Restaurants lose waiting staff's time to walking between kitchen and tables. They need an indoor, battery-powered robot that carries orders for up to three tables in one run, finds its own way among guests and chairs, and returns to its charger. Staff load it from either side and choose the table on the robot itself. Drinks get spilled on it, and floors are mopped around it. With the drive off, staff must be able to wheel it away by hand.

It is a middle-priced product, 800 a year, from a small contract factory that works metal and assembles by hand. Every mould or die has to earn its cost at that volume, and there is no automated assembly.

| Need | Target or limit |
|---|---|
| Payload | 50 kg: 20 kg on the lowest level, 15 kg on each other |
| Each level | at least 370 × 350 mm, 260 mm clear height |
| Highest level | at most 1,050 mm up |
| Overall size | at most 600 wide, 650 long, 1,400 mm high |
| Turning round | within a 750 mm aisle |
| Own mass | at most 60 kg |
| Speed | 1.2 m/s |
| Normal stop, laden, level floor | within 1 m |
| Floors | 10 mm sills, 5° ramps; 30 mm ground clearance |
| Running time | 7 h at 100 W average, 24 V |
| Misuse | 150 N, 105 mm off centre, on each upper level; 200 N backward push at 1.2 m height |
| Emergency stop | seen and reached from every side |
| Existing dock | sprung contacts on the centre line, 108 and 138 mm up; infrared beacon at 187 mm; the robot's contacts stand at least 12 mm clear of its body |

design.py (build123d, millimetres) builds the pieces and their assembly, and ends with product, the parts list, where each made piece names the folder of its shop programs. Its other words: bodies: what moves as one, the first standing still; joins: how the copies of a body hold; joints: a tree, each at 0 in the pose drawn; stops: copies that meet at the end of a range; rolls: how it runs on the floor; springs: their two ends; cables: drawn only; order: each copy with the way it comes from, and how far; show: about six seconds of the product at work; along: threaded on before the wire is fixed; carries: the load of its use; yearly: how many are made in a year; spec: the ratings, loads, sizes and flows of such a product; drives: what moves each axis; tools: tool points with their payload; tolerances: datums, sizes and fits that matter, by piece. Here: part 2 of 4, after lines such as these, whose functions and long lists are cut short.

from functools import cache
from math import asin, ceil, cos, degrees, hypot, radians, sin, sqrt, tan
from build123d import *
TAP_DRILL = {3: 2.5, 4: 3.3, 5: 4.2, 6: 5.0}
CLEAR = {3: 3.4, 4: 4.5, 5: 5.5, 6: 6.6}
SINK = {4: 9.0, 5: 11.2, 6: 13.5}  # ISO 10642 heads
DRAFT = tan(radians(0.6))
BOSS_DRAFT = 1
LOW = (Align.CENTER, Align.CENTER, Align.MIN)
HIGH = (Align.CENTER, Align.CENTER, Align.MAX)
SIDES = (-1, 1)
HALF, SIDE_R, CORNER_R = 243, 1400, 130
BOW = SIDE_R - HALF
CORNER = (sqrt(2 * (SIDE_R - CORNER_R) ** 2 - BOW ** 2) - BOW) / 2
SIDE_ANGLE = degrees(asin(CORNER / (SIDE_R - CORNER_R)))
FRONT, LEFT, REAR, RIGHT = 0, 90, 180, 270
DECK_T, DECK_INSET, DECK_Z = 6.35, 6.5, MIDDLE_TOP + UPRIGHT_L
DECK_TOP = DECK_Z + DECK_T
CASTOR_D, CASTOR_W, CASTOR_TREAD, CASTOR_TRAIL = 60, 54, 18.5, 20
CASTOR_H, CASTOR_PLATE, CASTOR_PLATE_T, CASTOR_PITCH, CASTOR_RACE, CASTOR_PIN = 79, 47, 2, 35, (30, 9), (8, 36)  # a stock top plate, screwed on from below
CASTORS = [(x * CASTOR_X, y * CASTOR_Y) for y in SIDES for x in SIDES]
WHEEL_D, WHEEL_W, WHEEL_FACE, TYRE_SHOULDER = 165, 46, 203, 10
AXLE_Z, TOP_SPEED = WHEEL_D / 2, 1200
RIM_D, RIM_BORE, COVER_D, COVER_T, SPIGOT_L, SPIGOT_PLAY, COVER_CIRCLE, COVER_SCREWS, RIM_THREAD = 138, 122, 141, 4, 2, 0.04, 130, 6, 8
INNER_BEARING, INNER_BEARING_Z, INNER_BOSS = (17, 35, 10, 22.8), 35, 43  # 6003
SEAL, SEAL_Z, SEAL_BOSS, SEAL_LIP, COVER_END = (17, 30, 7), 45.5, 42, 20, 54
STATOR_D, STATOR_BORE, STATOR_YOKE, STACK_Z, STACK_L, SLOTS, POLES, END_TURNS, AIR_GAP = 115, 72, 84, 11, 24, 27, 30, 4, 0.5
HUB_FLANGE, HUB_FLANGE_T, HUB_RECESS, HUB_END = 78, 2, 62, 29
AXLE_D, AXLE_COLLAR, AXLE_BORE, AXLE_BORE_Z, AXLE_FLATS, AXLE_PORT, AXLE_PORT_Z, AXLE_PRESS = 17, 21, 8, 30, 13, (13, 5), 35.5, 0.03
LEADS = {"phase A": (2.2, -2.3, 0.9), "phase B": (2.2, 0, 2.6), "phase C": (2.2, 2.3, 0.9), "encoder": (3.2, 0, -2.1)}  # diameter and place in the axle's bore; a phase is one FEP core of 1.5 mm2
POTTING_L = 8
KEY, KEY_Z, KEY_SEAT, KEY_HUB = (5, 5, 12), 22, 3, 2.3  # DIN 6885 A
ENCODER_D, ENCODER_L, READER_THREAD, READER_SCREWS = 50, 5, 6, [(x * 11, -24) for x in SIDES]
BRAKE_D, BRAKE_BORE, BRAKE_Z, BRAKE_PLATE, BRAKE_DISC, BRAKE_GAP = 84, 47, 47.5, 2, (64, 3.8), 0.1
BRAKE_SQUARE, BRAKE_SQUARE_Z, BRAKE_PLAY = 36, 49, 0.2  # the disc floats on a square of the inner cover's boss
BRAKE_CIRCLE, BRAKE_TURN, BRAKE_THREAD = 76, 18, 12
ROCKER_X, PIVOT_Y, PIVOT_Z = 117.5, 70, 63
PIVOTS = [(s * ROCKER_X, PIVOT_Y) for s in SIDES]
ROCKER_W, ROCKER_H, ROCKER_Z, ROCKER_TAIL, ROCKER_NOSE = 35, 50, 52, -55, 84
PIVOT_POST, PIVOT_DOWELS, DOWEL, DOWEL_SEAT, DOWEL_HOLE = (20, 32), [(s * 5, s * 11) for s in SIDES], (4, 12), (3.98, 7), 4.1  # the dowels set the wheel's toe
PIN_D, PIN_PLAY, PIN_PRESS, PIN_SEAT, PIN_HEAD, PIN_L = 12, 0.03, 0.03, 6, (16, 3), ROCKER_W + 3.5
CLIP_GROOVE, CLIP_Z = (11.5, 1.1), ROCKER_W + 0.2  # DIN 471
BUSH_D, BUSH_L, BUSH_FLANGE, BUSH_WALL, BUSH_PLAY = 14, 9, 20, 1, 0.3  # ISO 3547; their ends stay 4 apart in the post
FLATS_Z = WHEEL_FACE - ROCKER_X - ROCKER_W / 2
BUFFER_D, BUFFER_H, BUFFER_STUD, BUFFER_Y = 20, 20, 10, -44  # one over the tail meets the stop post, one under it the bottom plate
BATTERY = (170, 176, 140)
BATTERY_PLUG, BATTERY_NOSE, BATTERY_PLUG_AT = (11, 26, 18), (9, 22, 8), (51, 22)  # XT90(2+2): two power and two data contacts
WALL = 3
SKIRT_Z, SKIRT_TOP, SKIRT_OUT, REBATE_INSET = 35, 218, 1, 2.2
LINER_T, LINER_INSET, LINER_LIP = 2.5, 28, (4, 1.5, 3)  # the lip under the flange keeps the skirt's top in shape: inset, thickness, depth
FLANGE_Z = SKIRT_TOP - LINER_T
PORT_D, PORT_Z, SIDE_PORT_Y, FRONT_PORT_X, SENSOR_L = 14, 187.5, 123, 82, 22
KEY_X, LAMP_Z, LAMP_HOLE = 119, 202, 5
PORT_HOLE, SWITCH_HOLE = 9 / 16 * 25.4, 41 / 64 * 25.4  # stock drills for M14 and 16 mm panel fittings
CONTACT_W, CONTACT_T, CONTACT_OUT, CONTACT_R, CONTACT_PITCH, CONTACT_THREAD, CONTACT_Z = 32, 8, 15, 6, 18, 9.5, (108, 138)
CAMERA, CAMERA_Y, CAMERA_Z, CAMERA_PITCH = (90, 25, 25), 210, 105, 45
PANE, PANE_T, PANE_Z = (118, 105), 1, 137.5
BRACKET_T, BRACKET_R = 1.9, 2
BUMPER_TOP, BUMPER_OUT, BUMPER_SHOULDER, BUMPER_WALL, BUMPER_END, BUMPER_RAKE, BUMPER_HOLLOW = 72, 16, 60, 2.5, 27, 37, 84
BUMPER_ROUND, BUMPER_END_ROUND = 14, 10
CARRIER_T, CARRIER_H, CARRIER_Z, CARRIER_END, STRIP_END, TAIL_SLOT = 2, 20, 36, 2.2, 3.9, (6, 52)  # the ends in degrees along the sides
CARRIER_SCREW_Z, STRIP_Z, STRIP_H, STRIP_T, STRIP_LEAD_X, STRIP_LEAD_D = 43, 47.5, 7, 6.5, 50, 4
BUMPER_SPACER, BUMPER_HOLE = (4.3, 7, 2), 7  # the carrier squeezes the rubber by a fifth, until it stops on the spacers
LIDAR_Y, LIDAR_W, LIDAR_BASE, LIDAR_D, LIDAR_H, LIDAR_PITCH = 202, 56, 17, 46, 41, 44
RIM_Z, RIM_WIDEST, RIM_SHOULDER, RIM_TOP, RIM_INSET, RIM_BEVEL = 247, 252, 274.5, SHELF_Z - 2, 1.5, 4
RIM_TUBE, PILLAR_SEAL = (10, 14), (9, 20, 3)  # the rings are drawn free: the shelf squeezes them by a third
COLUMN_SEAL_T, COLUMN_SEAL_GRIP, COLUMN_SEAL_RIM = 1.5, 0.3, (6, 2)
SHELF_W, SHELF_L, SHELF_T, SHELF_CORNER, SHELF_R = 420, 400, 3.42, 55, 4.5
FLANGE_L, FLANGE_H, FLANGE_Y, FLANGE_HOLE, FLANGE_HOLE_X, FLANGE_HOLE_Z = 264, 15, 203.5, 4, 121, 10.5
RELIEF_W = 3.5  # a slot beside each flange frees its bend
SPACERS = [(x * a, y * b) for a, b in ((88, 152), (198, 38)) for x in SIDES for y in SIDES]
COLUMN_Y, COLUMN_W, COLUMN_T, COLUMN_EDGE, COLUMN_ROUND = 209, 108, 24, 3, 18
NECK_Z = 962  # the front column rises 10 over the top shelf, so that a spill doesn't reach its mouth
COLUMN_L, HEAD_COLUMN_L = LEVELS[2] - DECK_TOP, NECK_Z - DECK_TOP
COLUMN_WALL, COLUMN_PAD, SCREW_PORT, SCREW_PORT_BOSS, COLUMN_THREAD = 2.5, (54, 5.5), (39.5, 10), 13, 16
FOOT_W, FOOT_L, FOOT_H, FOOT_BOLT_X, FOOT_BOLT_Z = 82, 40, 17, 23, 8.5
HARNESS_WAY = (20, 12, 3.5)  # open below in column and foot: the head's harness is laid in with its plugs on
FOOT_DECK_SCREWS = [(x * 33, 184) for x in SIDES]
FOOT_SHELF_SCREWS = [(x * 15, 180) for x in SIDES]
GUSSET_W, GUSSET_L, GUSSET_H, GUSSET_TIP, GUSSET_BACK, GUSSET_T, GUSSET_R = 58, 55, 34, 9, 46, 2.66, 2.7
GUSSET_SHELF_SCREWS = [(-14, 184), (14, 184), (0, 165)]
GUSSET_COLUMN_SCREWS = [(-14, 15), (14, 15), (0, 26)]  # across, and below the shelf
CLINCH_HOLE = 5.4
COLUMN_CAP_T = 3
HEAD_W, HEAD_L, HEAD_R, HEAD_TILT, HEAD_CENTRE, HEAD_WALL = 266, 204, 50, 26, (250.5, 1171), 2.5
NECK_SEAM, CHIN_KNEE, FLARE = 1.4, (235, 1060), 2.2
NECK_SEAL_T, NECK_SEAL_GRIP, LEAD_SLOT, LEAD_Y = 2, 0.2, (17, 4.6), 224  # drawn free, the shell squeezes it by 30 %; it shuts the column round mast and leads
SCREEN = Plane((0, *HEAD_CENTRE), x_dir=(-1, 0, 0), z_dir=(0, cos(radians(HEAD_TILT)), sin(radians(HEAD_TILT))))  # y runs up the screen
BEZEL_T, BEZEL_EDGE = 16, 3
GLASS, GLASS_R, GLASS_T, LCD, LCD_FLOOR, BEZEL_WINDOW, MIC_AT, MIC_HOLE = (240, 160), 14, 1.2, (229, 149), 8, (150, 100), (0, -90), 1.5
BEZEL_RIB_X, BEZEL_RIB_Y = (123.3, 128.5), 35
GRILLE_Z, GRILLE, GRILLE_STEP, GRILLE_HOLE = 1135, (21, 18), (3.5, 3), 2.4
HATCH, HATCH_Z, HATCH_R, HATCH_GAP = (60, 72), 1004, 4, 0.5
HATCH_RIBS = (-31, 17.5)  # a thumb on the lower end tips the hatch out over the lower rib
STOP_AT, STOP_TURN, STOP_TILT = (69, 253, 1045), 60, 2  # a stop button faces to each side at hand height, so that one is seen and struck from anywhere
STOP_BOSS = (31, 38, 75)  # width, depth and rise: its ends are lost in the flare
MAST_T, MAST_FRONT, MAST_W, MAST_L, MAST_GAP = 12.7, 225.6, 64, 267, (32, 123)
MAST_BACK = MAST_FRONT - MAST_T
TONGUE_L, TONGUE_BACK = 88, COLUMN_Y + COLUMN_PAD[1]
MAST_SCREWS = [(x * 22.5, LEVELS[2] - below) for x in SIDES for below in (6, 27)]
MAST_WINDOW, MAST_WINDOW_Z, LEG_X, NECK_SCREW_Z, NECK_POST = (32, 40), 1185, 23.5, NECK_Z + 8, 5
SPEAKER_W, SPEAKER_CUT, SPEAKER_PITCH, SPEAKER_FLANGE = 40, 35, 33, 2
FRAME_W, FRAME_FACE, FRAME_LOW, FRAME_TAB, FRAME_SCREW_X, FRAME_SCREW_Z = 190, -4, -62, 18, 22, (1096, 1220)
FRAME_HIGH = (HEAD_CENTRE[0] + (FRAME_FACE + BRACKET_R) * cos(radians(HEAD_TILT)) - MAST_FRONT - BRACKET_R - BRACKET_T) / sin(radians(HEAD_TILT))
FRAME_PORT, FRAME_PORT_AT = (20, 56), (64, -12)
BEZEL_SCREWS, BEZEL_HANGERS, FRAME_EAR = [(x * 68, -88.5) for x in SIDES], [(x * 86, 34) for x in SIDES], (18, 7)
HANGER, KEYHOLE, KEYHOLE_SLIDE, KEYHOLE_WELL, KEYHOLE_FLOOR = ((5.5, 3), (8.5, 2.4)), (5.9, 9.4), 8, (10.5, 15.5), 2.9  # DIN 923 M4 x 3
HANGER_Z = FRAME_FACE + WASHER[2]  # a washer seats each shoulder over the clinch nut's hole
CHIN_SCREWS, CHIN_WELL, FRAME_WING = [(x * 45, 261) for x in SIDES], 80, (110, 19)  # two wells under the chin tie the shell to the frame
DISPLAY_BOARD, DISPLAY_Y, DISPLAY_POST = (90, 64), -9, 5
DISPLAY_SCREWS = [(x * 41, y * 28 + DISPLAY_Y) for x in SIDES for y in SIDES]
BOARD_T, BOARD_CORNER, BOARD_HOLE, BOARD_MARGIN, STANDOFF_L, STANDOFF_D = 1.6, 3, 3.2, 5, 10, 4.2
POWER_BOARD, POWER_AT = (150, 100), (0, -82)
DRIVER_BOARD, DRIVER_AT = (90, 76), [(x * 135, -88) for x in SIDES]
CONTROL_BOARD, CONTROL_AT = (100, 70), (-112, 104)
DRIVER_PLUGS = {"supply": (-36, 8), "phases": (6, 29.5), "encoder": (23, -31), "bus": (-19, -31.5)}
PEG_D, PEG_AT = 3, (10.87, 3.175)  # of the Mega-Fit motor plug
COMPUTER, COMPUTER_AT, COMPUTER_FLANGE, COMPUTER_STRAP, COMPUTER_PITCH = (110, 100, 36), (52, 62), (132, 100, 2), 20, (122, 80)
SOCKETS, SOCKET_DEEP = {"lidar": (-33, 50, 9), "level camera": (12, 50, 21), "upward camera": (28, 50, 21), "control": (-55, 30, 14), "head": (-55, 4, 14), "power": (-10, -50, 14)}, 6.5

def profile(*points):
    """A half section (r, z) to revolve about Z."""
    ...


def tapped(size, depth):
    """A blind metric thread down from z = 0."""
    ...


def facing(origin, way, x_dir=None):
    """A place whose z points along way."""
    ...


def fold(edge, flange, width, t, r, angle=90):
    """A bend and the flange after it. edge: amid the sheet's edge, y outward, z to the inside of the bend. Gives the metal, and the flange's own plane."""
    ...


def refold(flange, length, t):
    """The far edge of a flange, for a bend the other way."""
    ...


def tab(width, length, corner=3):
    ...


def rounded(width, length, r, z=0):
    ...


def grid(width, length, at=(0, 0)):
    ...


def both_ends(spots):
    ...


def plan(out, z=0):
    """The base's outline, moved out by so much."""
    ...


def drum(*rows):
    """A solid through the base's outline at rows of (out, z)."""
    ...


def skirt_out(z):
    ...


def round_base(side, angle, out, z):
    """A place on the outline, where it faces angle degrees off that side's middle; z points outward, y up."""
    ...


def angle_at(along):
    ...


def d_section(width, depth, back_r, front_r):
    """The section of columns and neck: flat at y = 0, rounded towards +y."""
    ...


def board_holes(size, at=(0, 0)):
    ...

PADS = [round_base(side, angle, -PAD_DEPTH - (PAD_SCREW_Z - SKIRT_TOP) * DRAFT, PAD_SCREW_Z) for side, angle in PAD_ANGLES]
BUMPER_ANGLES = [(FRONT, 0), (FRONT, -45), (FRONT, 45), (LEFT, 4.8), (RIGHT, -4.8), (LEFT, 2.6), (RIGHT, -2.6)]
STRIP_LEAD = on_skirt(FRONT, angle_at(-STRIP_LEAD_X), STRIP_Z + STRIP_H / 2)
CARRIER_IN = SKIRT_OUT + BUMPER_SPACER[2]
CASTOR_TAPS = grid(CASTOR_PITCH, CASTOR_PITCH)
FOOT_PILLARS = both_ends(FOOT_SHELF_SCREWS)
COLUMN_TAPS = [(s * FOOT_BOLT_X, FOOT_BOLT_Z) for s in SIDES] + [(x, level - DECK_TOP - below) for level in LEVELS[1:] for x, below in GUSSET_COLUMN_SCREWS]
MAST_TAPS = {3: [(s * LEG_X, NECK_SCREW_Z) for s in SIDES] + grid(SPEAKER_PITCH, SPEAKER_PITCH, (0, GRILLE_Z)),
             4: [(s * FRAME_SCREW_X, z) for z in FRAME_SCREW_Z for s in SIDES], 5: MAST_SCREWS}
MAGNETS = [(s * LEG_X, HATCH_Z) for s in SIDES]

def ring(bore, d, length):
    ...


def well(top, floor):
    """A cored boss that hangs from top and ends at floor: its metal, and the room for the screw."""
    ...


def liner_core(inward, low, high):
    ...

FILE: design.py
@cache
def moulded_liner():
    inset, t, deep = LINER_LIP
    with BuildPart() as liner:
        extrude(plan(-REBATE_INSET - 0.4, FLANGE_Z), LINER_T)
        add(drum((-inset - t / 2, FLANGE_Z - deep), (-inset, FLANGE_Z)))  # its slope leads the skirt on
        add(drum((-inset - t + 0.1, FLANGE_Z - deep), (-inset - t, FLANGE_Z)), mode=Mode.SUBTRACT)
        add(liner_core(0, SKIRT_TOP, DECK_Z - 0.5))
        add(liner_core(LINER_T, FLANGE_Z, DECK_Z), mode=Mode.SUBTRACT)
        extrude(Pos(Y=LIDAR_Y) * rounded(LIDAR_W + 2, LIDAR_W + 2, 6, FLANGE_Z), LINER_T, mode=Mode.SUBTRACT)
    return liner.part


def make_slot_liner():
    with BuildPart() as liner:
        add(moulded_liner())
        with Locations(*PADS):
            Hole(CLEAR[4] / 2, 2 * LINER_T)
    return liner.part


def make_deck_rim():
    shoulder, under = -RIM_INSET - (RIM_SHOULDER - RIM_WIDEST) * DRAFT, RIM_TOP - WALL
    with BuildPart() as rim:
        add(drum((-RIM_INSET - 1.5, RIM_Z), (-RIM_INSET, RIM_WIDEST), (shoulder, RIM_SHOULDER), (shoulder - RIM_BEVEL, RIM_TOP)))
        add(drum((-RIM_INSET - WALL, RIM_Z), (shoulder - WALL, RIM_SHOULDER - 1), (shoulder - RIM_BEVEL - 1.5, under)), mode=Mode.SUBTRACT)
        for spots, floor in ((SPACERS, DECK_TOP), (FOOT_PILLARS, DECK_TOP + FOOT_H)):  # a tube round each pillar backs its foam ring
            with BuildSketch(Plane.XY.offset(floor)):
                with Locations(*spots):
                    Circle(RIM_TUBE[1] / 2)
            extrude(amount=under - floor, taper=-BOSS_DRAFT)
        with BuildSketch(Plane.XY.offset(RIM_TOP)):
            with Locations(*SPACERS, *FOOT_PILLARS):
                Circle(RIM_TUBE[0] / 2)
        extrude(amount=DECK_TOP - RIM_TOP, taper=-BOSS_DRAFT, mode=Mode.SUBTRACT)
        with BuildSketch(Plane.XY.offset(under)):
            with PolarLocations(0, 2):
                with Locations((0, COLUMN_Y)):
                    add(column_outline(0.4))
        extrude(amount=WALL, mode=Mode.SUBTRACT)
    return rim.part


def column_outline(out):
    return Pos(0, -out) * d_section(COLUMN_W + 2 * out, COLUMN_T + 2 * out, COLUMN_EDGE + out, COLUMN_ROUND + out)


def make_pillar_seal():
    return ring(*PILLAR_SEAL)


def column_seal_outline():
    wide, narrow = COLUMN_SEAL_RIM
    with BuildSketch() as outline:
        with Locations((0, -wide)):
            add(d_section(COLUMN_W + 2 * wide, COLUMN_T + wide + narrow, wide, COLUMN_ROUND + narrow))
        add(column_outline(-COLUMN_SEAL_GRIP), mode=Mode.SUBTRACT)
    return outline.sketch


def make_column_seal():
    with BuildPart() as seal:
        extrude(column_seal_outline(), COLUMN_SEAL_T)
    return seal.part


def band(inner, outer, z, height, end):
    """A strip round the front of the base that ends on both sides, end degrees ahead of their middles."""
    with BuildPart() as strip:
        with BuildSketch(Plane.XY.offset(z)):
            add(plan(outer))
            add(plan(inner), mode=Mode.SUBTRACT)
            reach = 2 * HALF
            Polygon((-reach, (reach + BOW) * tan(radians(end))), (0, BOW * tan(radians(end))), (reach, (reach + BOW) * tan(radians(end))), (reach, reach), (-reach, reach), align=None, mode=Mode.INTERSECT)
        extrude(amount=height)
    return strip.part


def round_the_front(*points, bends=()):
    """A section (out, z) swept along the front and both sides of the outline; bends rounds its corners."""
    with BuildSketch() as section:
        Polygon(*points, align=None)
        for corner, r in bends:
            fillet(section.vertices().sort_by_distance(points[corner])[0], r)
    with BuildPart() as sweep_:
        for side in (RIGHT, FRONT, LEFT):
            arcs = [((0, -BOW), SIDE_R, -SIDE_ANGLE, 2 * SIDE_ANGLE), ((-CORNER, CORNER), CORNER_R, SIDE_ANGLE, 90 - 2 * SIDE_ANGLE)]
            for centre, r, start, arc in arcs[:1 if side == LEFT else 2]:
                pivot = Rot(Z=side) * Pos(*centre) * Rot(Z=start)
                revolve(pivot * Plane.YZ.location * Pos(r) * section.sketch, Axis(pivot.position, (0, 0, 1)), arc)
    return sweep_.part


@cache
def bumper_body():
    out, top = SKIRT_OUT + BUMPER_OUT, skirt_out(BUMPER_TOP)
    with BuildPart() as body:
        add(round_the_front((SKIRT_OUT, SKIRT_Z), (out, SKIRT_Z), (out, BUMPER_SHOULDER), (top + 1, BUMPER_TOP), (SKIRT_OUT, BUMPER_TOP), bends=((2, BUMPER_ROUND),)))
        with Locations(Pos(0, BUMPER_END, SKIRT_Z) * Rot(X=-BUMPER_RAKE)):
            Box(4 * HALF, 4 * HALF, 4 * HALF, align=(Align.CENTER, Align.MAX, Align.CENTER), mode=Mode.SUBTRACT)
        ends = body.faces().filter_by(GeomType.PLANE).filter_by(lambda face: abs(face.normal_at().Y) > 0.5)
        fillet(ends.edges().filter_by(lambda edge: edge.geom_type != GeomType.LINE and abs(edge.center().X) > HALF + 3), BUMPER_END_ROUND)
    return body.part


@cache
def moulded_bumper():
    back, inner = SKIRT_OUT + BUMPER_WALL, SKIRT_OUT + BUMPER_OUT - BUMPER_WALL
    with BuildPart() as bumper:
        add(bumper_body())
        with BuildPart(mode=Mode.SUBTRACT):  # the channel for carrier and switch strip, open below
            add(round_the_front((back, SKIRT_Z), (inner, SKIRT_Z), (inner, BUMPER_SHOULDER - 1), (back, BUMPER_TOP - 5), bends=((2, BUMPER_ROUND - BUMPER_WALL),)))
            split(bisect_by=Plane.XZ.offset(-BUMPER_HOLLOW), keep=Keep.BOTTOM)
        with BuildPart(mode=Mode.SUBTRACT):  # it runs on into the tails, for the carrier alone
            add(round_the_front((back, SKIRT_Z), (back + TAIL_SLOT[0], SKIRT_Z), (back + TAIL_SLOT[0] - 0.5, CARRIER_Z + CARRIER_H + 1), (back, CARRIER_Z + CARRIER_H + 1)))
            split(bisect_by=Plane.XZ.offset(-TAIL_SLOT[1]), keep=Keep.BOTTOM)
        with BuildSketch(STRIP_LEAD):  # a notch in the inner wall for the strip's lead
            with Locations((0, -15)):
                SlotCenterToCenter(30, BUMPER_HOLE, rotation=90)
        extrude(amount=BUMPER_WALL + 0.6, both=True, mode=Mode.SUBTRACT)
    return bumper.part


BUMPER_HOLES = [round_base(side, angle, SKIRT_OUT, CARRIER_SCREW_Z) * Rot(X=180) for side, angle in BUMPER_ANGLES]


def make_bumper():
    """The spacers pass through closed holes in its inner wall."""
    with BuildPart() as bumper:
        add(moulded_bumper())
        with Locations(*BUMPER_HOLES):
            Hole(BUMPER_HOLE / 2, BUMPER_WALL + 0.5)
    return bumper.part


CARRIER_HOLES = [round_base(side, angle, CARRIER_IN, CARRIER_SCREW_Z) for side, angle in BUMPER_ANGLES]
CARRIER_LEAD = round_base(FRONT, angle_at(-STRIP_LEAD_X), CARRIER_IN, STRIP_Z + STRIP_H / 2)


def make_bumper_carrier():
    with BuildPart() as carrier:
        add(band(CARRIER_IN, CARRIER_IN + CARRIER_T, CARRIER_Z, CARRIER_H, CARRIER_END))
        with Locations(*CARRIER_HOLES):
            Hole(CLINCH_HOLE / 2, 2 * CARRIER_T)
        with Locations(CARRIER_LEAD):
            Hole(STRIP_LEAD_D / 2, 2 * CARRIER_T)
    return carrier.part


def make_charging_contact():
    with BuildPart() as contact:
        with BuildSketch(Plane.XZ):
            add(tab(CONTACT_W, CONTACT_OUT, CONTACT_R))
        extrude(amount=CONTACT_T / 2, both=True)
        with Locations(*(facing((s * CONTACT_PITCH / 2, 0, 0), (0, 0, -1)) for s in SIDES)):
            add(tapped(4, CONTACT_THREAD), mode=Mode.SUBTRACT)
    return contact.part


PANE_R = SIDE_R + skirt_out(PANE_Z) - WALL


def make_camera_window():
    with BuildPart() as pane:
        with BuildSketch(Plane.YZ):
            Rectangle(PANE[1], PANE_T, align=HIGH[1:])
        revolve(axis=Axis((0, 0, -PANE_R), (0, 1, 0)), revolution_arc=degrees(PANE[0] / PANE_R))
    return pane.part


# ================================================================ columns and shelves
def column_section():
    with BuildSketch() as section:
        add(d_section(COLUMN_W, COLUMN_T, COLUMN_EDGE, COLUMN_ROUND))
        with BuildSketch(mode=Mode.SUBTRACT):
            with Locations((0, COLUMN_WALL)):
                add(d_section(COLUMN_W - 2 * COLUMN_WALL, COLUMN_T - 2 * COLUMN_WALL, 1, COLUMN_ROUND - COLUMN_WALL))
            Trapezoid(COLUMN_PAD[0] + 2 * COLUMN_PAD[1], COLUMN_PAD[1], 45, align=LOW[1:], mode=Mode.SUBTRACT)  # takes the M5 threads
            with GridLocations(2 * SCREW_PORT[0], 0, 2, 1):
                Rectangle(SCREW_PORT_BOSS / 2, SCREW_PORT[1], align=LOW[1:], mode=Mode.SUBTRACT)
                Rectangle(COLUMN_WALL, COLUMN_T, align=LOW[1:], mode=Mode.SUBTRACT)  # webs tie the screw ports to the outer wall
                with Locations((0, SCREW_PORT[1])):
                    Circle(SCREW_PORT_BOSS / 2, mode=Mode.SUBTRACT)
        with Locations(*((s * SCREW_PORT[0], SCREW_PORT[1]) for s in SIDES)):
            Circle(TAP_DRILL[6] / 2, mode=Mode.SUBTRACT)
    return section.sketch


def column_of(length):
    with BuildPart() as column:
        extrude(column_section(), length)
        with Locations(*((s * SCREW_PORT[0], SCREW_PORT[1]) for s in SIDES)):  # M6
            Cylinder(6 / 2, COLUMN_THREAD, align=LOW, mode=Mode.SUBTRACT)
        with Locations(*(facing((x, 0, z), (0, -1, 0)) for x, z in COLUMN_TAPS)):  # M5
            Hole(5 / 2, COLUMN_PAD[1])
    return column.part


def make_column():
    return column_of(COLUMN_L)


MAST_SINKS = [facing((x, 0, z - DECK_TOP), (0, -1, 0)) for x, z in MAST_SCREWS]


def make_head_column():
    with BuildPart() as column:
        add(column_of(HEAD_COLUMN_L))
        with Locations(*MAST_SINKS):
            CounterSinkHole(CLEAR[5] / 2, SINK[5] / 2, COLUMN_PAD[1], 90)
        with BuildSketch(Plane.XZ):
            add(tab(*HARNESS_WAY))
        extrude(amount=-COLUMN_PAD[1], mode=Mode.SUBTRACT)
    return column.part


LEG_HOLES = [(s * (MAST_W + MAST_GAP[0]) / 4, MAST_BACK + MAST_T / 2 - COLUMN_Y) for s in SIDES]
LEG_HOLE = ((MAST_W - MAST_GAP[0]) / 2 - 2 * NECK_SEAL_GRIP, MAST_T - 2 * NECK_SEAL_GRIP)


def make_neck_seal():
    with BuildPart() as seal:
        with BuildSketch():
            add(column_outline(0))
            with Locations(*LEG_HOLES):
                Rectangle(*LEG_HOLE, mode=Mode.SUBTRACT)
            with Locations((0, LEAD_Y - COLUMN_Y)):  # it stretches over the plugs
                SlotOverall(*LEAD_SLOT, mode=Mode.SUBTRACT)
        extrude(amount=NECK_SEAL_T)
    return seal.part


def make_column_foot():
    with BuildPart() as foot:
        Box(FOOT_W, FOOT_L, FOOT_H, align=(Align.CENTER, Align.MAX, Align.MIN))
        Box(HARNESS_WAY[0], FOOT_L, HARNESS_WAY[1], align=(Align.CENTER, Align.MAX, Align.MIN), mode=Mode.SUBTRACT)
        with Locations(*(facing((s * FOOT_BOLT_X, 0, FOOT_BOLT_Z), (0, 1, 0)) for s in SIDES)):
            Hole(CLEAR[5] / 2)
        for size, spots in ((6, FOOT_DECK_SCREWS), (4, FOOT_SHELF_SCREWS)):  # tapped through
            with Locations(*((x, y - COLUMN_Y) for x, y in spots)):
                Hole(size / 2)
    return foot.part


def make_column_cap():
    with BuildPart() as cap:
        extrude(d_section(COLUMN_W, COLUMN_T, COLUMN_EDGE, COLUMN_ROUND), COLUMN_CAP_T)
        chamfer(cap.edges().group_by(Axis.Z)[-1], 0.8)
        with BuildSketch():  # pegs that find the screw ports
            with Locations(*((s * SCREW_PORT[0], SCREW_PORT[1]) for s in SIDES)):
                Circle(2.2)
        extrude(amount=-5, taper=BOSS_DRAFT)
    return cap.part


def make_shelf_bracket():
    """Its top lies on z = 0 and its back on y = 0."""
    t, r = GUSSET_T, GUSSET_R
    bend = t + r
    length = GUSSET_L - bend
    with BuildSketch() as gusset:
        Polygon((-length / 2, 0), (length / 2 + bend, 0), (length / 2 + bend, GUSSET_H - bend), (length / 2, GUSSET_H - bend), (-length / 2, GUSSET_TIP - bend), align=None)
    with BuildPart() as bracket:
        with BuildSketch():
            with Locations((0, -bend)):
                Rectangle(GUSSET_W - 2 * bend, length, align=HIGH[1:])
        extrude(amount=-t)
        add(fold(Plane((GUSSET_W / 2 - bend, -bend - length / 2, -t), (0, 1, 0), (0, 0, -1)), gusset.sketch, length, t, r)[0])
        mirror(about=Plane.YZ)
        add(fold(Plane((0, -bend, -t), (-1, 0, 0), (0, 0, -1)), tab(GUSSET_BACK, GUSSET_H - bend), GUSSET_BACK, t, r)[0])
        with Locations(*((x, y - COLUMN_Y) for x, y in GUSSET_SHELF_SCREWS)):
            Hole(CLINCH_HOLE / 2, t)
        with Locations(*(facing((x, 0, -below), (0, 1, 0)) for x, below in GUSSET_COLUMN_SCREWS)):
            Hole(CLEAR[5] / 2, t)
    return bracket.part


def flange_holes(raised):
    return [facing((x, y, FLANGE_HOLE_Z if raised else SHELF_T - FLANGE_HOLE_Z), (0, y, 0)) for x, y in grid(2 * FLANGE_HOLE_X, 2 * FLANGE_Y)]


def shelf(raised, screws):
    """A tray plate with a flange at each end; flanges that turn down are parted for the bracket."""
    bend = SHELF_T + SHELF_R
    root, gap = FLANGE_Y - bend, GUSSET_W / 2 + RELIEF_W
    spans = [(-FLANGE_L / 2, FLANGE_L / 2)] if raised else [(-FLANGE_L / 2, -gap), (gap, FLANGE_L / 2)]
    with BuildPart() as tray:
        with BuildSketch():
            RectangleRounded(SHELF_W, SHELF_L, SHELF_CORNER)
            if not raised:
                Rectangle(GUSSET_W, 2 * COLUMN_Y - 1)
            with PolarLocations(0, 2):
                for a, b in spans:
                    with Locations(((a + b) / 2, root)):
                        Rectangle(b - a, 20, align=LOW[1:], mode=Mode.SUBTRACT)
                    with Locations((a - RELIEF_W / 2, root + 10), (b + RELIEF_W / 2, root + 10)):
                        SlotCenterToCenter(20 + SHELF_T, RELIEF_W, rotation=90, mode=Mode.SUBTRACT)
        extrude(amount=SHELF_T)
        for s in SIDES:
            for a, b in spans:
                edge = Plane(((a + b) / 2, s * root, SHELF_T if raised else 0), (s if raised else -s, 0, 0), (0, 0, 1 if raised else -1))
                add(fold(edge, tab(b - a, FLANGE_H - bend, 2), b - a, SHELF_T, SHELF_R)[0])
        with Locations(*flange_holes(raised)):
            Hole(FLANGE_HOLE / 2, SHELF_T)
        with Locations(*((x, y, SHELF_T) for x, y in screws)):
            CounterSinkHole(CLEAR[4] / 2, SINK[4] / 2, SHELF_T, 90)
    return tray.part


LOW_SHELF_SCREWS, UPPER_SHELF_SCREWS = SPACERS + FOOT_PILLARS, both_ends(GUSSET_SHELF_SCREWS)


def make_low_shelf():
    return shelf(True, LOW_SHELF_SCREWS)


def make_middle_shelf():
    return shelf(True, UPPER_SHELF_SCREWS)


def make_top_shelf():
    return shelf(False, UPPER_SHELF_SCREWS)


# ================================================================ head
HEAD_TOP, HEAD_LOW = (SCREEN.from_local_coords((0, s * HEAD_L / 2, 0)) for s in (1, -1))


def nape(t):
    """The middle of the head's back, from the column (t = 0) to the screen's rim (t = 1)."""
    return Vector(0, COLUMN_Y, NECK_Z) * (1 - t) + HEAD_TOP * t


def chin(t):
    """The same along its front."""
    return Vector(0, COLUMN_Y + COLUMN_T, NECK_Z) * (1 - t) ** 2 + Vector(0, *CHIN_KNEE) * (2 * t * (1 - t)) + HEAD_LOW * t ** 2


def flared(start, end, t):
    return start + (end - start) * (0.05 * t + 0.95 * t ** FLARE)


def head_section(t, wall):
    """Sections fan from the column's level one to the screen's leaning one."""
    across, step = (chin(t) - nape(t)).normalized(), 0.001
    normal = Vector(1, 0, 0).cross(across)
    back, front = (wall / (edge(t + step) - edge(t)).normalized().dot(normal) for edge in (nape, chin))
    rise = (nape(t + step) - nape(t) + chin(t + step) - chin(t)).dot(normal) / 2
    side = wall * hypot(1, (flared(COLUMN_W, HEAD_W, t + step) - flared(COLUMN_W, HEAD_W, t)) / 2 / rise)
    outline = d_section(flared(COLUMN_W, HEAD_W, t) - 2 * side, (chin(t) - nape(t)).length - back - front,
                        flared(COLUMN_EDGE, HEAD_R, t) - min(back, side), flared(COLUMN_ROUND, HEAD_R, t) - min(front, side))
    return Plane(nape(t) + across * back, (1, 0, 0), normal) * outline


STOP_PLACES = [Pos(s * STOP_AT[0], *STOP_AT[1:]) * Rot(Z=180 - s * STOP_TURN) * Rot(X=90 + STOP_TILT) for s in SIDES]  # left, then right; z points outward, y up
NECK_SCREWS = [facing((s * LEG_X, chin((NECK_SCREW_Z + 3 - NECK_Z) / 2 / (CHIN_KNEE[1] - NECK_Z)).Y, NECK_SCREW_Z), (0, 1, 0)) for s in SIDES]
GRILLE_HOLES = [(i * GRILLE_STEP[0], GRILLE_Z + j * GRILLE_STEP[1]) for i in range(-6, 7) for j in range(-6, 7)
                if (i + j) % 2 == 0 and (i * GRILLE_STEP[0] / GRILLE[0]) ** 4 + (j * GRILLE_STEP[1] / GRILLE[1]) ** 4 < 1.25]


def stop_boss(wall):
    """Round below, its sides drafted, its face leaning over by the draft."""
    width, depth, rise = STOP_BOSS
    r = width / 2 - wall
    side = Vector(r, 0).rotate(Axis.Z, -STOP_TILT)
    top = side + Vector(0, rise - wall).rotate(Axis.Z, -STOP_TILT)
    with BuildPart() as boss:
        with BuildSketch(Plane.XY.offset(-wall)):
            with BuildLine():
                ThreePointArc((-side.X, side.Y), (0, -r), side)
                Polyline(side, top, (-top.X, top.Y), (-side.X, side.Y))
            make_face()
        extrude(amount=wall - depth)
    return boss.part


@cache
def head_body(wall):
    with BuildPart() as body:
        loft([head_section(k / 10, wall) for k in range(11)])
        split(bisect_by=Plane.XY.offset(NECK_Z + NECK_SEAM))
        with Locations(*STOP_PLACES):
            add(stop_boss(wall))
    return body.part


def back_openings(start, length):
    """Grille and hatch, drawn along y."""
    with BuildPart() as pins:
        with BuildSketch(Plane.XZ.offset(-start)):
            with Locations(*GRILLE_HOLES):
                Circle(GRILLE_HOLE / 2)
            with Locations((0, HATCH_Z)):
                RectangleRounded(*HATCH, HATCH_R)
        extrude(amount=-length)
    return pins.part


FRAME_KNEE = SCREEN.from_local_coords((0, FRAME_LOW, FRAME_FACE - BRACKET_T - BRACKET_R))
CHIN_SEATS = [Pos(x, y, FRAME_KNEE.Z - BRACKET_R - BRACKET_T) * Rot(X=180) for x, y in CHIN_SCREWS]  # on the underside of the frame's wing


@cache
def head_hollow():
    with BuildPart() as hollow:
        add(head_body(HEAD_WALL))
        with Locations(*CHIN_SEATS):
            add(well(CHIN_WELL, 0)[0], mode=Mode.SUBTRACT)
    return hollow.part


@cache
def head_outside():
    with BuildPart() as outside:
        add(head_body(0))
        with Locations(*CHIN_SEATS):
            add(well(CHIN_WELL, 0)[1], mode=Mode.SUBTRACT)
    return outside.part


def make_head_shell():
    with BuildPart() as shell:
        add(head_outside())
        add(head_hollow(), mode=Mode.SUBTRACT)
        add(back_openings(COLUMN_Y - 6, 10), mode=Mode.SUBTRACT)
        with Locations(*STOP_PLACES):
            Hole(SWITCH_HOLE / 2, 2 * HEAD_WALL)
        with Locations(*NECK_SCREWS):
            Hole(CLEAR[3] / 2, 2 * HEAD_WALL)
    return shell.part


HATCH_Y = nape((HATCH_Z - NECK_Z) / (HEAD_TOP.Z - NECK_Z)).Y
MAGNET_D, MAGNET_T, HATCH_T = 8, 2, 2


def make_hatch():
    """Its outer face lies on z = 0, its lower end towards +y."""
    deep = MAST_BACK - HATCH_Y
    with BuildPart() as hatch:
        extrude(rounded(HATCH[0] - 2 * HATCH_GAP, HATCH[1] - 2 * HATCH_GAP, HATCH_R - HATCH_GAP), HATCH_T)
        with BuildSketch(Plane.XY.offset(HATCH_T)):
            with Locations(*((0, y) for y in HATCH_RIBS)):  # ribs that stand on the mast
                SlotOverall(HATCH[0] - 8, 1.4)
            with GridLocations(2 * LEG_X, 0, 2, 1):
                Circle(MAGNET_D / 2 + 1.3)
        extrude(amount=deep - HATCH_T)
        with Locations(*((x, 0, deep) for x, _ in MAGNETS)):
            Cylinder(MAGNET_D / 2 + 0.05, MAGNET_T, align=HIGH, mode=Mode.SUBTRACT)
    return hatch.part


def mast_blank():
    with BuildPart() as mast:
        with BuildSketch(Plane.XZ):
            with Locations((0, -TONGUE_L)):
                add(tab(MAST_W, TONGUE_L + MAST_L, 6))
                add(tab(MAST_GAP[0], TONGUE_L + MAST_GAP[1], 8), mode=Mode.SUBTRACT)  # the harness rises here
            with Locations((0, GRILLE_Z - NECK_Z)):
                Circle(SPEAKER_CUT / 2, mode=Mode.SUBTRACT)
            with Locations((0, MAST_WINDOW_Z - NECK_Z)):
                RectangleRounded(*MAST_WINDOW, 8, mode=Mode.SUBTRACT)
        extrude(amount=-MAST_T)
    return mast.part


def make_head_mast():
    """The tongue's shoulder lies on z = 0, the back on y = 0."""
    with BuildPart() as mast:
        add(mast_blank())
        Box(MAST_W, TONGUE_BACK - MAST_BACK, TONGUE_L, align=(Align.CENTER, Align.MIN, Align.MAX), mode=Mode.SUBTRACT)
        for size, spots in MAST_TAPS.items():
            with Locations(*(facing((x, 0, z - NECK_Z), (0, -1, 0)) for x, z in spots)):
                Hole(size / 2)
        with Locations(*(facing((x, 0, z - NECK_Z), (0, -1, 0)) for x, z in MAGNETS)):  # M4: steel heads for the hatch's magnets
            CounterSinkHole(4 / 2, SINK[4] / 2, MAST_T, 90)
    return mast.part


FRAME_SCREWS = [facing((x, MAST_FRONT + BRACKET_T, z), (0, 1, 0)) for x, z in MAST_TAPS[4]]

def make_head_frame():
    """In the screen's coordinates."""
    t, r = BRACKET_T, BRACKET_R
    leg = FRAME_KNEE.Y - MAST_FRONT - t - r
    with BuildSketch() as wing:
        add(tab(MAST_W, leg, 0))
        add(tab(*FRAME_WING))
    with BuildPart() as frame:
        with BuildSketch(Plane.XY.offset(FRAME_FACE)):
            with Locations((0, (FRAME_LOW + FRAME_HIGH) / 2)):
                RectangleRounded(FRAME_W, FRAME_HIGH - FRAME_LOW, 6)
            for x, y in BEZEL_SCREWS:
                with Locations(Pos(x, FRAME_LOW) * Rot(Z=180)):
                    add(tab(FRAME_EAR[0], FRAME_LOW - y + FRAME_EAR[1], 6))
            with Locations(*((s * (FRAME_WING[0] / 2 + r), FRAME_LOW) for s in SIDES)):  # bend reliefs
                SlotCenterToCenter(2 * t, 2 * r, rotation=90, mode=Mode.SUBTRACT)
            with Locations(*((s * FRAME_PORT_AT[0], FRAME_PORT_AT[1]) for s in SIDES)):
                RectangleRounded(*FRAME_PORT, 6, mode=Mode.SUBTRACT)
            for spots, d in ((BEZEL_SCREWS + BEZEL_HANGERS, CLINCH_HOLE), (DISPLAY_SCREWS, STANDOFF_D)):
                with Locations(*spots):
                    Circle(d / 2, mode=Mode.SUBTRACT)
        extrude(amount=-t)
        add(fold(Plane((0, FRAME_HIGH, FRAME_FACE)), tab(MAST_W, FRAME_TAB), MAST_W, t, r, HEAD_TILT)[0])
        metal, lower = fold(Plane((0, FRAME_LOW, FRAME_FACE - t), (1, 0, 0), (0, 0, -1)), wing.sketch, FRAME_WING[0], t, r, 90 + HEAD_TILT)
        add(metal)
        add(fold(refold(lower, leg, t), tab(MAST_W, FRAME_TAB), MAST_W, t, r)[0])
        with Locations(*(SCREEN.location.inverse() * place for place in FRAME_SCREWS)):
            Hole(CLEAR[4] / 2, t)
        with Locations(*(SCREEN.location.inverse() * place for place in CHIN_SEATS)):
            Hole(CLINCH_HOLE / 2, t)
    return frame.part


def block(width, length, r, low, high, taper):
    with BuildPart() as drafted:
        extrude(rounded(width, length, r, low), high - low, taper=taper)
    return drafted.part


def bezel_rib():
    """Its slanted tip lies 0.3 inside the shell's flare, and keeps the two rims flush."""
    inner, outer = BEZEL_RIB_X
    with BuildPart() as rib:
        for rows in (((inner - 0.2, HEAD_W / 2 - 1.5, 1.8, BEZEL_T - 2), (inner, HEAD_W / 2 - 1.5, 1.4, 0)), ((inner, outer, 1.4, 0), (inner + 0.1, outer - 4, 1.3, -3))):
            loft([Pos((a + b) / 2, 0, z) * rounded(b - a, t, 0.3) for a, b, t, z in rows], ruled=True)
    return rib.part


def keyhole_well(width, low, high, taper=-BOSS_DRAFT):
    with BuildPart() as drafted:
        with BuildSketch(Plane.XY.offset(low)):
            with Locations(*((x, y - KEYHOLE_SLIDE / 2) for x, y in BEZEL_HANGERS)):
                SlotCenterToCenter(KEYHOLE_SLIDE, width, rotation=90)
        extrude(amount=high - low, taper=taper)
    return drafted.part


def make_bezel():
    """In the screen's coordinates."""
    w, step = HEAD_WALL, BEZEL_T - GLASS_T
    boss, room = well(BEZEL_T, FRAME_FACE)
    with BuildPart() as bezel:
        add(block(HEAD_W, HEAD_L, HEAD_R, 0, BEZEL_T, BOSS_DRAFT))
        fillet(bezel.edges().group_by(Axis.Z)[-1], BEZEL_EDGE)
        add(block(HEAD_W - 2 * w, HEAD_L - 2 * w, HEAD_R - w, 0, BEZEL_T - w, BOSS_DRAFT), mode=Mode.SUBTRACT)
        add(block(GLASS[0] + 2 * w, GLASS[1] + 2 * w, GLASS_R + w, step - w, step, 0))
        add(block(LCD[0] + 1 + 2 * w, LCD[1] + 1 + 2 * w, 2 + w, LCD_FLOOR - w, step, -BOSS_DRAFT))
        add(block(GLASS[0] + 0.6, GLASS[1] + 0.6, GLASS_R + 0.3, step, BEZEL_T, 0), mode=Mode.SUBTRACT)
        add(block(LCD[0] + 1, LCD[1] + 1, 2, LCD_FLOOR, BEZEL_T, -BOSS_DRAFT), mode=Mode.SUBTRACT)
        add(block(*BEZEL_WINDOW, 8, 0, BEZEL_T, 0), mode=Mode.SUBTRACT)
        with Locations(*BEZEL_SCREWS):
            add(boss)
            add(room, mode=Mode.SUBTRACT)
        add(keyhole_well(KEYHOLE_WELL[1], HANGER_Z, LCD_FLOOR))
        add(keyhole_well(KEYHOLE_WELL[0], HANGER_Z + KEYHOLE_FLOOR, BEZEL_T), mode=Mode.SUBTRACT)
        add(keyhole_well(KEYHOLE[0], HANGER_Z, 0), mode=Mode.SUBTRACT)
        with Locations(*((x, y - KEYHOLE_SLIDE) for x, y in BEZEL_HANGERS)):
            Cylinder(KEYHOLE[1] / 2, -FRAME_FACE, align=HIGH, mode=Mode.SUBTRACT)
        with PolarLocations(0, 2):
            with Locations(*((0, s * BEZEL_RIB_Y) for s in SIDES)):
                add(bezel_rib())
        with Locations(MIC_AT):
            Hole(MIC_HOLE / 2)
    return bezel.part


# ================================================================ boards (bare)
def board(size, pegs=()):
    with BuildPart() as laminate:
        with BuildSketch():
            RectangleRounded(*size, BOARD_CORNER)
            with Locations(*board_holes(size)):
                Circle(BOARD_HOLE / 2, mode=Mode.SUBTRACT)
            for peg in pegs:
                with Locations(peg):
                    Circle(PEG_D / 2, mode=Mode.SUBTRACT)
        extrude(amount=BOARD_T)
    return laminate.part


def make_power_board():
    return board(POWER_BOARD)


def make_driver_board():
    return board(DRIVER_BOARD, [Pos(DRIVER_PLUGS["phases"]) * Pos(s * PEG_AT[0], PEG_AT[1]) for s in SIDES])


def make_control_board():
    return board(CONTROL_BOARD)


# ================================================================ bought: fasteners
HEADS = {"ISO4762": {4: (7, 4), 5: (8.5, 5), 6: (10, 6)}, "ISO7380": {3: (5.7, 1.65), 4: (7.6, 2.2), 5: (9.5, 2.75), 6: (10.5, 3.3)}, "ISO10642": {4: (8.96, 2.48), 5: (11.2, 3.1), 6: (13.44, 3.72)}}
HEX_KEY = {"ISO4762": {4: 3, 5: 4, 6: 5}, "ISO7380": {3: 2, 4: 2.5, 5: 3, 6: 4}, "ISO10642": {4: 2.5, 5: 3, 6: 4}}


@cache
def make_screw(name):
    kind, size = name.split(" M")
    d, length = map(int, size.split("x"))
    head, high = HEADS[kind][d]
    top = 0 if kind == "ISO10642" else high
    crown = {"ISO4762": [(d / 2, 0), (head / 2, 0), (head / 2, 0.9 * high), (0.45 * head, high)],
             "ISO7380": [(d / 2, 0), (head / 2, 0), (head / 2, 0.15 * high), (0.45 * head, 0.45 * high), (0.36 * head, 0.78 * high), (0.26 * head, high)],
             "ISO10642": [(d / 2, -high), (head / 2, 0)]}[kind]
    with BuildPart() as screw:
        revolve(profile((0, -length), (0.4 * d, -length), (d / 2, 0.1 * d - length), *crown, (0, top)), Axis.Z)
        with BuildSketch(Plane.XY.offset(top)):
            RegularPolygon(HEX_KEY[kind][d] / 2, 6, major_radius=False)
        extrude(amount=-0.55 * high, mode=Mode.SUBTRACT)
    return screw.part


def make_nut(d, flats, high):
    with BuildPart() as nut:
        with BuildSketch():
            RegularPolygon(flats / 2, 6, major_radius=False)
        extrude(amount=high)
        Hole(d / 2)
    return nut.part


def make_standoff(d, flats, length, stud, depth):
    with BuildPart() as standoff:
        with BuildSketch():
            RegularPolygon(flats / 2, 6, major_radius=False)
        extrude(amount=length)
        Cylinder(d / 2, stud, align=HIGH)
        with Locations((0, 0, length)):
            Cylinder(d / 2, depth, align=HIGH, mode=Mode.SUBTRACT)
    return standoff.part


def turned(*points):
    with BuildPart() as piece:
        revolve(profile(*points), Axis.Z)
    return piece.part


def make_clinch_nut():
    return turned((2, -0.9), (CLINCH_HOLE / 2, -0.9), (CLINCH_HOLE / 2, 0), (3.95, 0), (3.95, 2), (2, 2))


def make_hanger():
    (shoulder, rise), (head, high) = HANGER
    with BuildPart() as screw:
        add(turned((0, -6), (2, -6), (2, 0), (shoulder / 2, 0), (shoulder / 2, rise), (head / 2, rise), (head / 2, rise + high), (0, rise + high)))
        with Locations((0, 0, rise + high)):
            Box(head, 1.2, high / 2, align=HIGH, mode=Mode.SUBTRACT)
    return screw.part


def make_dowel():
    r, length = DOWEL[0] / 2, DOWEL[1]
    return turned((0, 0), (r - 0.4, 0), (r, 0.4), (r, length - 0.4), (r - 0.4, length), (0, length))


def make_circlip():
    """DIN 471 12 x 1, sprung into its groove."""
    inner, lug, back, eye, wide, gap = CLIP_GROOVE[0] / 2, 3.3, 1.8, 1.7, 3.4, 3.3
    across = (gap + wide) / 2
    with BuildPart() as clip:
        with BuildSketch() as flat:
            with Locations((0, 0.2 * back)):
                Circle(inner + 0.8 * back)
            with Locations((-across, -0.6 * inner), (across, -0.6 * inner)):
                Rectangle(wide, inner + lug, align=HIGH[1:])
            Circle(inner + lug, mode=Mode.INTERSECT)
            Circle(inner, mode=Mode.SUBTRACT)
            Rectangle(gap, inner + 2 * lug, align=HIGH[1:], mode=Mode.SUBTRACT)
            fillet(flat.vertices(), 0.15 * back)
            with Locations(*((s * across, -sqrt((inner + lug - eye) ** 2 - across ** 2)) for s in SIDES)):
                Circle(eye / 2, mode=Mode.SUBTRACT)
        extrude(amount=1)
    return clip.part


def make_snap_bushing(hole, panel):
    r, barb, nose = hole / 2, -panel - 0.1, round(hole / 7)
    with BuildPart() as bushing:
        revolve(profile((r - 1.3, barb - nose), (r - 0.4, barb - nose), (r + 0.4, barb), (r - 0.05, barb), (r - 0.05, 0), (r + 2, 0), (r + 2, 1.5), (r - 0.3, 1.5), (r - 1.3, 0.5)), Axis.Z)
        with Locations((0, 0, -0.5)):
            with PolarLocations(r, 4):
                Box(5, 1.5, panel + nose, align=HIGH, mode=Mode.SUBTRACT)
    return bushing.part


def make_key():
    with BuildPart() as key:
        with BuildSketch():
            SlotOverall(KEY[2], KEY[0])
        extrude(amount=KEY[1])
    return key.part


def make_ring_terminal():
    with BuildPart() as terminal:
        with BuildSketch():
            Circle(4.25)
            Rectangle(3.4, 9, align=LOW[1:])
            Circle(2.15, mode=Mode.SUBTRACT)
        extrude(amount=0.8)
        with BuildSketch(facing((0, 7.8, 2.5), (0, 1, 0))):
            Circle(2.45)
        extrude(amount=10.5)
    return terminal.part


# ================================================================ bought: running gear
def make_bearing_inner(size):
    return ring(size[0], size[3], size[2])


def make_bearing_outer(size):
    bore, outside, width, inner = size
    race = outside / 2 - 2.6
    return turned((inner / 2 + 0.1, 0.4), (race, 0.4), (race, 0), (outside / 2, 0), (outside / 2, width), (race, width), (race, width - 0.4), (inner / 2 + 0.1, width - 0.4))


def make_shaft_seal():
    r, out, w = SEAL[0] / 2, SEAL[1] / 2 + 0.1, SEAL[2]  # its rubber case is 0.2 over the seat
    return turned((out, 0), (out, w), (r + 1.5, w), (r + 1.4, w - 2), (r, 2), (r + 1.6, 0.4), (r + 2.5, 1), (r + 2.1, w - 2), (out - 1.8, w - 2), (out - 1.6, 0))


def make_lead_potting():
    """It shuts the axle's bore round the leads, and grips them."""
    with BuildPart() as potting:
        Cylinder(AXLE_BORE / 2 - 0.02, POTTING_L, align=HIGH)
        for d, x, y in LEADS.values():
            with Locations((x, y)):
                Hole(d / 2)
    return potting.part


def slot_bars():
    with BuildSketch() as bars:
        with PolarLocations((STATOR_YOKE + STATOR_D) / 4 - 1, SLOTS):
            Trapezoid(8, (STATOR_D - STATOR_YOKE) / 2 - 2.5, 84, rotation=90)
    return bars.sketch


def make_stator_stack():
    with BuildPart() as stack:
        with BuildSketch():
            Circle(STATOR_D / 2)
            Circle(STATOR_BORE / 2, mode=Mode.SUBTRACT)
            add(slot_bars(), mode=Mode.SUBTRACT)
            with PolarLocations(STATOR_D / 2 - 1, SLOTS):
                Rectangle(5, 2, mode=Mode.SUBTRACT)
        extrude(amount=STACK_L)
    return stack.part


def make_stator_winding():
    with BuildPart() as winding:
        extrude(slot_bars(), STACK_L)
        with Locations((0, 0, -END_TURNS), (0, 0, STACK_L)):
            add(ring(STATOR_YOKE, STATOR_D - 4, END_TURNS))
    return winding.part


def make_magnet_ring():
    with BuildPart() as magnets:
        add(ring(STATOR_D + 2 * AIR_GAP, RIM_BORE - 0.1, STACK_L))
        with PolarLocations(STATOR_D / 2 + AIR_GAP, POLES):
            Box(4.6, 0.8, STACK_L, align=LOW, mode=Mode.SUBTRACT)
    return magnets.part


def make_encoder_reader():
    with BuildPart() as reader:
        with BuildSketch():
            with Locations((0, READER_SCREWS[0][1])):
                RectangleRounded(29, 11, 2)
            with Locations(*READER_SCREWS):
                Circle(BOARD_HOLE / 2, mode=Mode.SUBTRACT)
        extrude(amount=BOARD_T)
        with Locations((0, READER_SCREWS[0][1])):
            Box(8, 6, INNER_BEARING_Z - HUB_END - 0.6, align=LOW)
    return reader.part


def make_brake_body():
    """Counter plate, spacers, armature and coil; its mounting face bears on the rocker. Drawn released."""
    with BuildPart() as body:
        with Locations((0, 0, BRAKE_Z)):
            add(ring(BRAKE_BORE, BRAKE_D, FLATS_Z - BRAKE_Z))
        with BuildSketch(Plane.XY.offset(BRAKE_Z + BRAKE_PLATE)):
            Circle(BRAKE_D / 2)
            with PolarLocations(BRAKE_CIRCLE / 2, 3, 90):
                Circle(3, mode=Mode.SUBTRACT)
        extrude(amount=BRAKE_DISC[1] + 2 * BRAKE_GAP, mode=Mode.SUBTRACT)
        with Locations((0, 0, FLATS_Z)):
            with GridLocations(BRAKE_CIRCLE, 0, 2, 1):
                Cylinder(4 / 2, BRAKE_THREAD, align=HIGH, mode=Mode.SUBTRACT)
    return body.part


def make_brake_disc():
    with BuildPart() as lining:
        with BuildSketch():
            Circle(BRAKE_DISC[0] / 2)
            RectangleRounded(BRAKE_SQUARE + BRAKE_PLAY, BRAKE_SQUARE + BRAKE_PLAY, 6, mode=Mode.SUBTRACT)
        extrude(amount=BRAKE_DISC[1])
    return lining.part


def make_pivot_bush():
    """Its flange lies on z = 0."""
    r, out, end = PIN_D / 2, BUSH_D / 2, BUSH_WALL - BUSH_L
    return turned((r, end), (out - 0.2, end), (out, end + 0.6), (out, 0), (BUSH_FLANGE / 2, 0), (BUSH_FLANGE / 2, BUSH_WALL), (r + 0.6, BUSH_WALL), (r, BUSH_WALL - 0.6))


def make_buffer():
    return turned((0, -BUFFER_STUD), (3, -BUFFER_STUD), (3, 0), (BUFFER_D / 2, 0), (BUFFER_D / 2, BUFFER_H - 2), (BUFFER_D / 2 - 2, BUFFER_H), (0, BUFFER_H))


CASTOR_AXLE = Location((CASTOR_TRAIL, 0, CASTOR_D / 2 - CASTOR_H), (90, 0, 0))
CASTOR_GAP = CASTOR_W - 2 * CASTOR_TREAD


def make_castor_plate():
    with BuildPart() as plate:
        with BuildSketch():
            RectangleRounded(CASTOR_PLATE, CASTOR_PLATE, 4)
            with Locations(*CASTOR_TAPS):
                Circle(2.5, mode=Mode.SUBTRACT)
        extrude(amount=-CASTOR_PLATE_T)
        for d, depth in (CASTOR_RACE, CASTOR_PIN):
            Cylinder(d / 2, depth, align=HIGH)
    return plate.part


def make_castor_hood():
    with BuildPart() as hood:
        with BuildSketch(Plane.XZ):
            with Locations((CASTOR_TRAIL, CASTOR_D / 2 - CASTOR_H)):
                Circle(CASTOR_D / 2 + 3)
                Rectangle(3 * CASTOR_D, 3 * CASTOR_D, rotation=35, align=HIGH[1:], mode=Mode.SUBTRACT)
        extrude(amount=CASTOR_W / 2 - 0.5, both=True)
        with Locations((0, 0, -CASTOR_RACE[1] - 0.2)):
            Cylinder(CASTOR_GAP / 2 + 1.5, CASTOR_D / 2, align=HIGH)
        with Locations(CASTOR_AXLE):
            Cylinder(0.3 * CASTOR_D, CASTOR_GAP)
            with Locations(*((0, 0, s * (CASTOR_W + CASTOR_GAP) / 4) for s in SIDES)):
                Cylinder(CASTOR_D / 2 + 1, CASTOR_TREAD, mode=Mode.SUBTRACT)
            Cylinder(3, CASTOR_W - 8)
        Cylinder(CASTOR_PIN[0] / 2 + 0.1, CASTOR_PIN[1] + 0.2, align=HIGH, mode=Mode.SUBTRACT)
    return hood.part


def make_castor_wheel():
    """From the castor's middle plane outward along z."""
    with BuildPart() as wheel:
        with Locations((0, 0, CASTOR_W / 2)):
            Cylinder(CASTOR_D / 2, CASTOR_TREAD - 0.3, align=HIGH)
        fillet(wheel.edges().filter_by(GeomType.CIRCLE), 4)
        with Locations((0, 0, CASTOR_W / 2 - 1.5)):  # the disc lies in from tread and hub
            add(ring(0.24 * CASTOR_D, 0.72 * CASTOR_D, 1.5), mode=Mode.SUBTRACT)
        Cylinder(3.1, CASTOR_W - 7.8, mode=Mode.SUBTRACT)
    return wheel.part


def cased(size, r, screws=()):
    """A housing that stands on z = 0, with holes for M3 screws."""
    with BuildPart() as case:
        extrude(rounded(size[0], size[1], r), size[2])
        if screws:
            with Locations(*screws):
                Hole(CLEAR[3] / 2)
    return case.part


BATTERY_SOCKET = facing((BATTERY_PLUG_AT[0], -BATTERY[1] / 2, BATTERY_PLUG_AT[1]), (0, -1, 0), (1, 0, 0))


def make_battery():
    with BuildPart() as pack:
        Box(*BATTERY, align=LOW)
        fillet(pack.edges(), 4)
        with Locations(BATTERY_SOCKET):
            Box(*BATTERY_NOSE, align=HIGH, mode=Mode.SUBTRACT)
    return pack.part


def make_battery_plug():
    """An angled plug: its leads leave upward."""
    with BuildPart() as plug:
        add(cased(BATTERY_PLUG, 2))
        Box(BATTERY_NOSE[0] + 0.04, *BATTERY_NOSE[1:], align=HIGH)  # its sprung contacts grip
    return plug.part


def make_computer():
    with BuildPart() as computer:
        add(cased(COMPUTER, 5))
        with GridLocations(0, COMPUTER_PITCH[1], 1, 2):
            add(cased((COMPUTER_FLANGE[0], COMPUTER_STRAP, COMPUTER_FLANGE[2]), 5, grid(COMPUTER_PITCH[0], 0)[::2]))
        with Locations((0, 0, COMPUTER[2])):  # cooling fins
            with GridLocations(7, 0, 14, 1):
                Box(4, COMPUTER[1], 8, align=HIGH, mode=Mode.SUBTRACT)
        with Locations(*SOCKETS.values()):
            Box(2 * SOCKET_DEEP, 2 * SOCKET_DEEP, 6, mode=Mode.SUBTRACT)
    return computer.part


def make_lidar():
    with BuildPart() as lidar:
        add(cased((LIDAR_W, LIDAR_W, LIDAR_BASE), 5, grid(LIDAR_PITCH, LIDAR_PITCH)))
        Cylinder(LIDAR_D / 2, LIDAR_H, align=LOW)
        fillet(lidar.edges().group_by(Axis.Z)[-1], 2)
    return lidar.part


def make_depth_camera():
    with BuildPart() as camera:
        with BuildSketch():
            SlotOverall(*CAMERA[:2])
        extrude(amount=CAMERA[2])
        with GridLocations(CAMERA_PITCH, 0, 2, 1):
            Cylinder(3 / 2, 5, align=LOW, mode=Mode.SUBTRACT)
        with Locations(*((x, 0, CAMERA[2]) for x in (-32, -14, 4, 32))):  # lenses and projector
            Cylinder(5, 1, align=HIGH, mode=Mode.SUBTRACT)
    return camera.part


LAMP_L, PANEL_NUT_H = 12, 3


def make_port_sensor():
    """An M14 barrel with a thin rim and a sunken face."""
    r = PORT_D / 2
    return turned((0, -SENSOR_L), (r, -SENSOR_L), (r, 0), (r + 0.9, 0), (r + 0.7, 0.4), (r - 0.7, 0.4), (r - 1, -6), (0, -6))


def make_key_switch():
    with BuildPart() as switch:
        revolve(profile((0, -SENSOR_L), (8, -SENSOR_L), (8, 0), (9.5, 0), (9.5, 0.8), (8.5, 1.6), (6, 1.6), (6, 0.8), (0, 0.8)), Axis.Z)
        Box(8, 2, 10, mode=Mode.SUBTRACT)
    return switch.part


def make_lamp():
    """Two barbed legs hold it behind the wall."""
    r, barb = LAMP_HOLE / 2 - 0.05, -WALL - 0.1
    with BuildPart() as lamp:
        revolve(profile((0, -LAMP_L), (r - 0.5, -LAMP_L), (r - 0.3, barb - 3), (r + 0.4, barb), (r, barb), (r, 0), (3.2, 0), (3, 0.8), (1.8, 1.6), (0, 1.9)), Axis.Z)
        with Locations((0, 0, -0.5)):
            Box(2 * LAMP_HOLE, 1.2, LAMP_L, align=HIGH, mode=Mode.SUBTRACT)
    return lamp.part


def make_switch_strip():
    return band(CARRIER_IN + CARRIER_T, CARRIER_IN + CARRIER_T + STRIP_T, STRIP_Z, STRIP_H, STRIP_END)


STOP_TRAVEL, STOP_DEEP = 4, 28


def make_stop_body():
    with BuildPart() as body:
        revolve(profile((0, -9.5), (8, -9.5), (8, 0), (10, 0), (10, 4), (9, 5), (6.7, 5), (6.7, 0), (0, 0)), Axis.Z)
    return body.part


def make_stop_head():
    with BuildPart() as head:
        revolve(profile((0, STOP_TRAVEL), (6.55, STOP_TRAVEL), (6.55, 10), (15, 10), (15, 21), (0, 21)), Axis.Z)
        fillet(head.edges().group_by(Axis.Z)[-1].filter_by(GeomType.CIRCLE), 7)
    return head.part


def make_stop_contacts():
    with BuildPart() as contacts:
        extrude(rounded(18, 18, 2, -STOP_DEEP), STOP_DEEP - 9.5)
        with Locations(*((x, y, -STOP_DEEP) for x, y in grid(9, 13))):
            Box(2.8, 0.5, 6, align=HIGH)
    return contacts.part


def make_speaker():
    """Its gasket lies on z = 0, its magnet towards +z."""
    with BuildPart() as speaker:
        with BuildSketch():
            RectangleRounded(SPEAKER_W, SPEAKER_W, 3.5)
            with GridLocations(SPEAKER_PITCH, SPEAKER_PITCH, 2, 2):
                Circle(1.6, mode=Mode.SUBTRACT)
        extrude(amount=SPEAKER_FLANGE)
        revolve(profile((0, 2), (18, 2), (16, 10), (15, 10), (15, 20), (0, 20)), Axis.Z)
        revolve(profile((0, 0), (16.5, 0), (5.5, 6), (0, 4.5)), Axis.Z, mode=Mode.SUBTRACT)
    return speaker.part


def make_display_board():
    with BuildPart() as module:
        with BuildSketch():
            RectangleRounded(*DISPLAY_BOARD, 2)
            with Locations(*((x, y - DISPLAY_Y) for x, y in DISPLAY_SCREWS)):
                Circle(BOARD_HOLE / 2, mode=Mode.SUBTRACT)
        extrude(amount=BOARD_T)
        Box(34, 30, BOARD_T + 4, align=LOW)
        with GridLocations(DISPLAY_BOARD[0] - 8, 14, 2, 3):
            Box(8, 10, BOARD_T + 4.5, align=LOW)
    return module.part


def make_touch_screen():
    step = BEZEL_T - GLASS_T
    with BuildPart() as screen:
        extrude(rounded(*GLASS, GLASS_R, step), GLASS_T)
        extrude(rounded(*LCD, 2, LCD_FLOOR + 0.8), step - LCD_FLOOR - 0.8)
    return screen.part


def disc(d, t):
    return turned((0, 0), (d / 2, 0), (d / 2, t), (0, t))


# ================================================================ places of the copies
def up(spots, z):
    return [Pos(x, y, z) for x, y in spots]


def down(spots, z):
    return [Pos(x, y, z) * Rot(X=180) for x, y in spots]


def each(places, *within):
    return [place * inner for place in places for inner in within]


ENDS = [Rot(Z=0), Rot(Z=180)]  # front, then rear
WHEELS = [turn * facing((-WHEEL_FACE, 0, AXLE_Z), (1, 0, 0), (0, 1, 0)) for turn in ENDS]  # left, then right
SWIVELS = [Pos(x, y, CASTOR_H) * Rot(Z=90 if y > 0 else -90) for x, y in CASTORS]
PINS = [facing((x - s * ROCKER_W / 2, y, PIVOT_Z), (s, 0, 0), (0, s, 0)) for s, (x, y) in zip(SIDES, PIVOTS)]  # heads inboard
BUSHES = [facing((x + s * PIVOT_POST[0] / 2, y, PIVOT_Z), (s, 0, 0)) for x, y in PIVOTS for s in SIDES]
